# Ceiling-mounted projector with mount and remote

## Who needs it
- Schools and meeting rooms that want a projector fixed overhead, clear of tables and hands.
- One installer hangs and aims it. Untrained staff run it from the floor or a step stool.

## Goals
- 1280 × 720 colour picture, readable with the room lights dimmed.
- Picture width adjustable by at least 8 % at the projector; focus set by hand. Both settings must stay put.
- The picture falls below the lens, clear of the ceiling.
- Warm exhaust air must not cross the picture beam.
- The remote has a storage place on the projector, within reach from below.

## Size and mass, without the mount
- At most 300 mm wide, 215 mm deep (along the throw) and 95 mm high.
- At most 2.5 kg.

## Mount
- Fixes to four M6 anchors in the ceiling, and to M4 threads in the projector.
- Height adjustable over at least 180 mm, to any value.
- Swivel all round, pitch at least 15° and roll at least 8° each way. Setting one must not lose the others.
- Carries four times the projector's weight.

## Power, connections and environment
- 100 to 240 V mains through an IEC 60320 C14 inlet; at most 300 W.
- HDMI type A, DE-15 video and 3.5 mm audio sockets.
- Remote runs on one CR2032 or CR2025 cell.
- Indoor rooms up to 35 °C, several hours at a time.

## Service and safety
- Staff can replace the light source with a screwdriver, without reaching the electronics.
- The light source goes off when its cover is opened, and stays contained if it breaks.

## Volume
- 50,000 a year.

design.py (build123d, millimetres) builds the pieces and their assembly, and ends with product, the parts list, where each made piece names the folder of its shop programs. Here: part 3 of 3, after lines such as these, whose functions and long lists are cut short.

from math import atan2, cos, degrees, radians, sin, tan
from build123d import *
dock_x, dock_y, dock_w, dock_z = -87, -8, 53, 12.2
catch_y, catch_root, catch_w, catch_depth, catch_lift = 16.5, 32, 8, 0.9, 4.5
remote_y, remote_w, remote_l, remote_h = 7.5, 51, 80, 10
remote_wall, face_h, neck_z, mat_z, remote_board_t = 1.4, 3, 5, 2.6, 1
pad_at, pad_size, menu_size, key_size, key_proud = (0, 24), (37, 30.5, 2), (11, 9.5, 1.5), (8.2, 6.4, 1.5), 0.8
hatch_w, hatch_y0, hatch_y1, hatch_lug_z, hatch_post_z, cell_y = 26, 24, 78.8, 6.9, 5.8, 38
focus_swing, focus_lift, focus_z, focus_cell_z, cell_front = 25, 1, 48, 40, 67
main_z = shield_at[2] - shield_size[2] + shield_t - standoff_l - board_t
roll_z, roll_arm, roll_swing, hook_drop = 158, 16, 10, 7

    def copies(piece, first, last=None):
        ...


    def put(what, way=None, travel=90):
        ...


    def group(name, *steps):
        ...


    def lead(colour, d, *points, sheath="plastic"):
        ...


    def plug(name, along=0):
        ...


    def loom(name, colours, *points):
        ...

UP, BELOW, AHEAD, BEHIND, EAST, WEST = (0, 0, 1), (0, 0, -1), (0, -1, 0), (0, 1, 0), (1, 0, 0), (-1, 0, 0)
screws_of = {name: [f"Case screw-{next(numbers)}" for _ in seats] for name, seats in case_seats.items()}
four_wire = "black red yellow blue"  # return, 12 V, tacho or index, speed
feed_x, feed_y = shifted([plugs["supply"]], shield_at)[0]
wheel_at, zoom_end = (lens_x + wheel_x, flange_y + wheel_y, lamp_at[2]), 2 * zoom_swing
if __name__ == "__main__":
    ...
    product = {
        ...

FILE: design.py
        "cables": [
            # Mains: live and neutral through clip and grommet to the supply; earth to the stud, and on to the supply
            lead("brown", 2, (-95, 69, 48), (-93, 67, 55), (-80, 71, 60), (-62, 84, 56), (-40, 84, 56), (-26, 83, 53), (-19, 73.5, 51), (-9, 73, 51), (0, 73, 51)),
            lead("blue", 2, (-81, 69, 48), (-70, 69, 50), (-61, 84, 53), (-40, 84, 53), (-26, 83, 50), (-19, 74.5, 48.5), (-9, 74.2, 48.5), (0, 74.2, 48.5)),
            lead("green", 2, (-88, 69, 44), (-80, 66, 41), (-68, 72, 44), (-60, 84, 50), (-40, 84, 49), (-24, 82, 46), (-22, 69.5, 54), (-19.5, 61.5, 64.6)),
            lead("green", 2, (-19.5, 53.5, 64.6), (-20, 52.5, 57), (-21, 58.5, 51), (-19, 70.5, 48.5), (-9, 71.8, 48.5), (0, 71.8, 48.5)),
            # 380 V to the ballast; from it through socket and plug to the bulb
            lead("red", 1.8, (84, 71.8, 49.5), (100, 71.8, 49.5), (107, 60, 50), (107, 21.5, 50)),
            lead("black", 1.8, (84, 74.2, 49.5), (101, 74.2, 49.5), (110, 62, 46), (104, 21.5, 45)),
            *[lead("white", 2.4, *points, sheath="silicone") for points in (
                ((101, 11, 18), (81.2, 11, 15.2)), ((101, 19, 18), (81.2, 19, 15.2)),
                ((78.5, 6, 50), (78.5, 1, 48), (77, -2, 43)), ((74.8, 7.5, 48), (69, 7, 46), (62, 7.5, 44)))],
            # Low voltage: along the lid, round both ends of the lamp house, to the main board's lid side
            *[lead(colour, 1.5, (84, 41 + d / 2, 45), (89 + d / 2, 35, 43), (92 + d / 2, 27.5, 36), (103 + d / 2, 28, 26), (116 + d / 2, 46 + d, 13),
                   *[(x, feed_y + d, z) for x, z in ((feed_x + 12, 11), (feed_x, 11), (feed_x - 5.7, main_z))]) for colour, d in (("red", 4), ("black", 0), ("blue", -4))],
            *loom("door", "yellow white", (90, 0, 44.5), (94, -2, 30), (96, 1, 11), (97, 12, 7), (91, 26, 8.5), (84, 41, 5), (66, 41, 5)),
            *loom("cutout", "yellow white", (64.5, -51.5, 68), (80, -52.5, 68), (92, -47, 62), (91, -40, 30), (89, -10, 10), (88, 24, 6), (82, 43, 5), (58, 43, 5)),
            *loom("exhaust", four_wire, (108, -57, 9), (95, -44, 7), (94, 20, 5), (87, 45, 5), (50, 45, 5)),
            *loom("blower", four_wire, (10, -60, 28.5), (1, -48, 10), (-9, 10, 6), (-3, 41, 5), (26, 41, 5)),
            *loom("wheel", four_wire, (-2, -19.5, 28), (-2, -17, 12), (0, 18, 6), (8, 28, 4.5), (16, 31, 4.5)),
            *loom("intake", four_wire, (-24.7, 75, 30), (-19, 78, 18), (-14, 81, 6)),
            *loom("speaker", "red black", (105, 83, 40), (104, 74, 20), (100, 69, 6)),
            lead("grey", 2.6, (105, 21.5, 22), (98, 27, 12), (88, 30, 6), (78, 31, 5.5), *plug("ballast")),
            lead("grey", 2.4, (-49, -82.6, 16), (-44, -62, 8), (-20, 10, 6), (2, 31, 5.5), *plug("eye")),
            lead("grey", 2.6, (-77, 6, 17.3), (-66, 14, 17.5), (-50, 16, 17), (-24, 24, 7), (-10, 32, 6), *plug("status")),
            lead("white", 3, (-47, 36.5, 43), (-44, 25.5, 38), (-45.5, 28, 21), (-45, 52, 17), (-18, 58, 13), (-9, 59, 13.4))],
        "order": [
            group("projector",
                  put("Base"), put(copies("Insert", 3) + copies("Lamp insert", 3, 4), UP), put(copies("Foot", 4), UP), put("Power supply", BELOW), put(screws_of["Supply"], BELOW),
                  group("shield", put("Shield"), put(copies("Standoff", 4) + ["Earth stud"], UP), put("Grommet-1", WEST), put("Grommet-2", EAST),
                        *[put(n, BELOW) for n in ("Earth lug", "Toothed washer", "Earth nut")]),
                  put("@shield", BELOW), put(screws_of["Shield"], BELOW),
                  group("rear", put("Rear panel"), put("Mains inlet", BEHIND), put(screws_of["Inlet"], BEHIND), put(["Speaker", "Cable clip"], AHEAD)), put("@rear", BELOW),
                  group("board", put("Main board"), put(["HDMI socket", "Video socket", "Audio socket"], UP)),
                  put("@board", [(0, -7, 0), (0, 0, -60)]), put(copies("Board screw", 4), BELOW),
                  group("engine",
                        put("Engine body"), put(["Condenser lens", "Relay lens", "Fold mirror", "Field lens"], UP), put("Light tunnel", EAST),
                        *[put(screw, way) for screw, way in zip(copies("Trim screw", 3), (BELOW, AHEAD, BEHIND))], put("Tunnel pad", UP),
                        group("cover", put("Engine cover"), put(["Wheel motor", "Wheel rotor"], EAST), put("Colour wheel", EAST),
                              put(copies("Motor washer", 2), WEST, 20), put(copies("Engine screw", 4, 5), WEST, 20)),
                        put("@cover", UP), put(copies("Engine screw", 3), UP),
                        group("chip", put("Chip board"), put("Chip socket", AHEAD), put("Micromirror chip", AHEAD)),
                        group("sink", put("Heat sink"), put(["Heat slug", "Sink insulator"], AHEAD), put("Thermal pad", AHEAD)), put("Chip gasket", BEHIND),
                        put("@chip", BEHIND), put("@sink", BEHIND), put(copies("Sink spring", 4), BEHIND), put(copies("Sink screw", 4), BEHIND),
                        group("lens",
                              put("Lens barrel"), put("Zoom felt", AHEAD),
                              group("rear group", put("Zoom cell"), put("Rear lens group", AHEAD)), put("@rear group", AHEAD), put("Zoom ring", AHEAD), put("Lens spring", AHEAD),
                              group("front group", put("Focus cell"), put("Front lens group", AHEAD), put("Focus felt", UP)), put("@front group", AHEAD),
                              put(["Guide pin-1", "Guide pin-3", "Cam pin-1"], EAST), put(["Guide pin-2", "Guide pin-4", "Cam pin-2"], WEST)),
                        put("@lens", AHEAD), put(copies("Lens screw", 4), AHEAD),
                        group("house", put("Lamp house"), put(copies("Lamp insert", 2), UP), put(["Door switch", "Lamp socket"], BELOW), put(screws_of["Switch"] + screws_of["Socket"], BELOW),
                              put("Thermal cut-out", UP), put(copies("Small screw", 5, 6), UP)),
                        put("@house", UP), put(screws_of["Lug"], BELOW)),
                  put("@engine", BELOW), put(screws_of["Engine"] + screws_of["House"], BELOW),
                  *[step for name in ("Ballast", "Blower") for step in (put(name, BELOW), put(screws_of[name], BELOW))],
                  put(["Exhaust fan", "Intake fan"], BELOW), put(copies("Fan foam", 2), BELOW),
                  group("front", put("Front panel"), put("Infrared window", BEHIND), put("Infrared receiver", BEHIND)),
                  put("@front", [(0, 0, -2.5), (0, -40, 0)]), put("Focus ring", AHEAD), put(copies("Side panel", 2), BELOW),
                  group("lid", put("Lid"), put(["Status window", "Dock foam"], BELOW), put("Status board", UP), put(copies("Small screw", 3, 4), UP)),
                  put("@lid", BELOW), put(screws_of["Lid"], UP),
                  group("lamp", put("Lamp holder"), put(["Bulb", "Ultraviolet filter", *copies("Lamp mesh", 2)], UP), put("Lamp bracket", UP), put("Lamp plug", BELOW), put(screws_of["Holder"], UP)),
                  put("@lamp", UP), put(copies("Lamp screw", 2), UP), put("Lamp door", UP), put(copies("Lamp screw", 3, 4), UP),

                  group("remote", put("Remote face"), put("Cover insert", UP), put("Key mat", UP), group("remote board", put("Remote board"), put("Cell holder", UP)), put("@remote board", UP), put("Remote back", UP),
                        {**put("Cell cover", [(0, 2, 0.2), (0, 0, 20)]), "turn": {"at": (dock_x, remote_y + hatch_y0, key_proud + remote_h - remote_wall), "axis": EAST, "angle": 6}},
                        put(["Cover screw", *copies("Small screw", 2)], UP)),
                  put("@remote", BEHIND, 100),
                  put(copies("End link", 3), UP), put(copies("M4 washer", 3), UP), put(copies("M4 screw", 3), UP),
                  put(copies("Arm", 3), UP), put("Hub", UP), put(copies("M5 washer", 7, 12), UP), put(copies("Joint screw", 7, 12), UP)),
            put("Ceiling plate"), put(copies("Ceiling washer", 4), BELOW), put(copies("Ceiling screw", 4), BELOW),
            group("column",
                  put("Yoke"), put("Friction washer", UP), group("tongue", put("Tongue"), put("Swivel nut", UP)), put("@tongue", UP),
                  put("Swivel washer", BELOW), put("Wave washer", BELOW), put("Swivel bolt", BELOW),
                  group("block", put("Joint block"), put("Roll stud-1", BEHIND, 14), put("Roll stud-2", AHEAD, 14)), put("@block", BELOW),
                  *[put([f"{piece}-{k}" for k in ks], way) for piece in ("M5 washer", "Joint screw") for ks, way in (((1, 3), WEST), ((2, 4), EAST))],
                  group("tube", put("Inner column"), *[put(f"Clinch nut-{k}", [(0, y, 0), (0, 0, 40)]) for k, y in ((1, 5), (2, -5))]),
                  put("@tube", UP), put(copies("Column screw", 5, 6), WEST), put(copies("Column screw", 7, 8), EAST),
                  put("Outer column", UP, 300), put(["Stop screw", *copies("Lead clip", 2)], BEHIND), put(copies("Guide washer", 3), AHEAD), put(copies("Guide screw", 3), AHEAD),
                  put("Clamp clip", AHEAD), put("M5 washer-13", AHEAD), put("Clamp screw", AHEAD)),
            put("@column", BELOW), put(copies("M5 washer", 14, 15), WEST), put(copies("M5 washer", 16, 17), EAST),
            put(copies("Column screw", 2), WEST), put(copies("Column screw", 3, 4), EAST),
            put("@projector", [(0, 0, hook_drop), (45, 0, 0), (0, 0, -80)]),
            *[put(f"{piece}-{k}", way) for piece in ("M5 washer", "Joint screw") for k, way in ((5, AHEAD), (6, BEHIND))]],
        "show": [
            {"move": {"drop": 120}, "seconds": 1.2}, {"move": {"swivel": 25, "pitch": 12, "roll": 5}, "seconds": 1.2}, {"light": True, "seconds": 0.6},
            {"move": {"zoom": zoom_end, "focus": focus_swing, "wheel": 1440, "catch": catch_lift}, "seconds": 1.5}, {"move": {"undock": 50, "focus": 0, "wheel": 2880}, "seconds": 1},
            {"move": {"drop": 0, "swivel": 0, "pitch": 0, "roll": 0, "undock": 0}, "seconds": 1.2}, {"move": {"catch": 0}, "seconds": 0.2}],
        "carries": [{"on": ["Base-1"], "newtons": 100}],
        "stands": False,
        "mounted": ["Ceiling plate-1", *copies("Ceiling screw", 4)],
        "spec": {"volts": 230, "watts": 260, "mates": [["Insert-1", "M4"]]},
    }
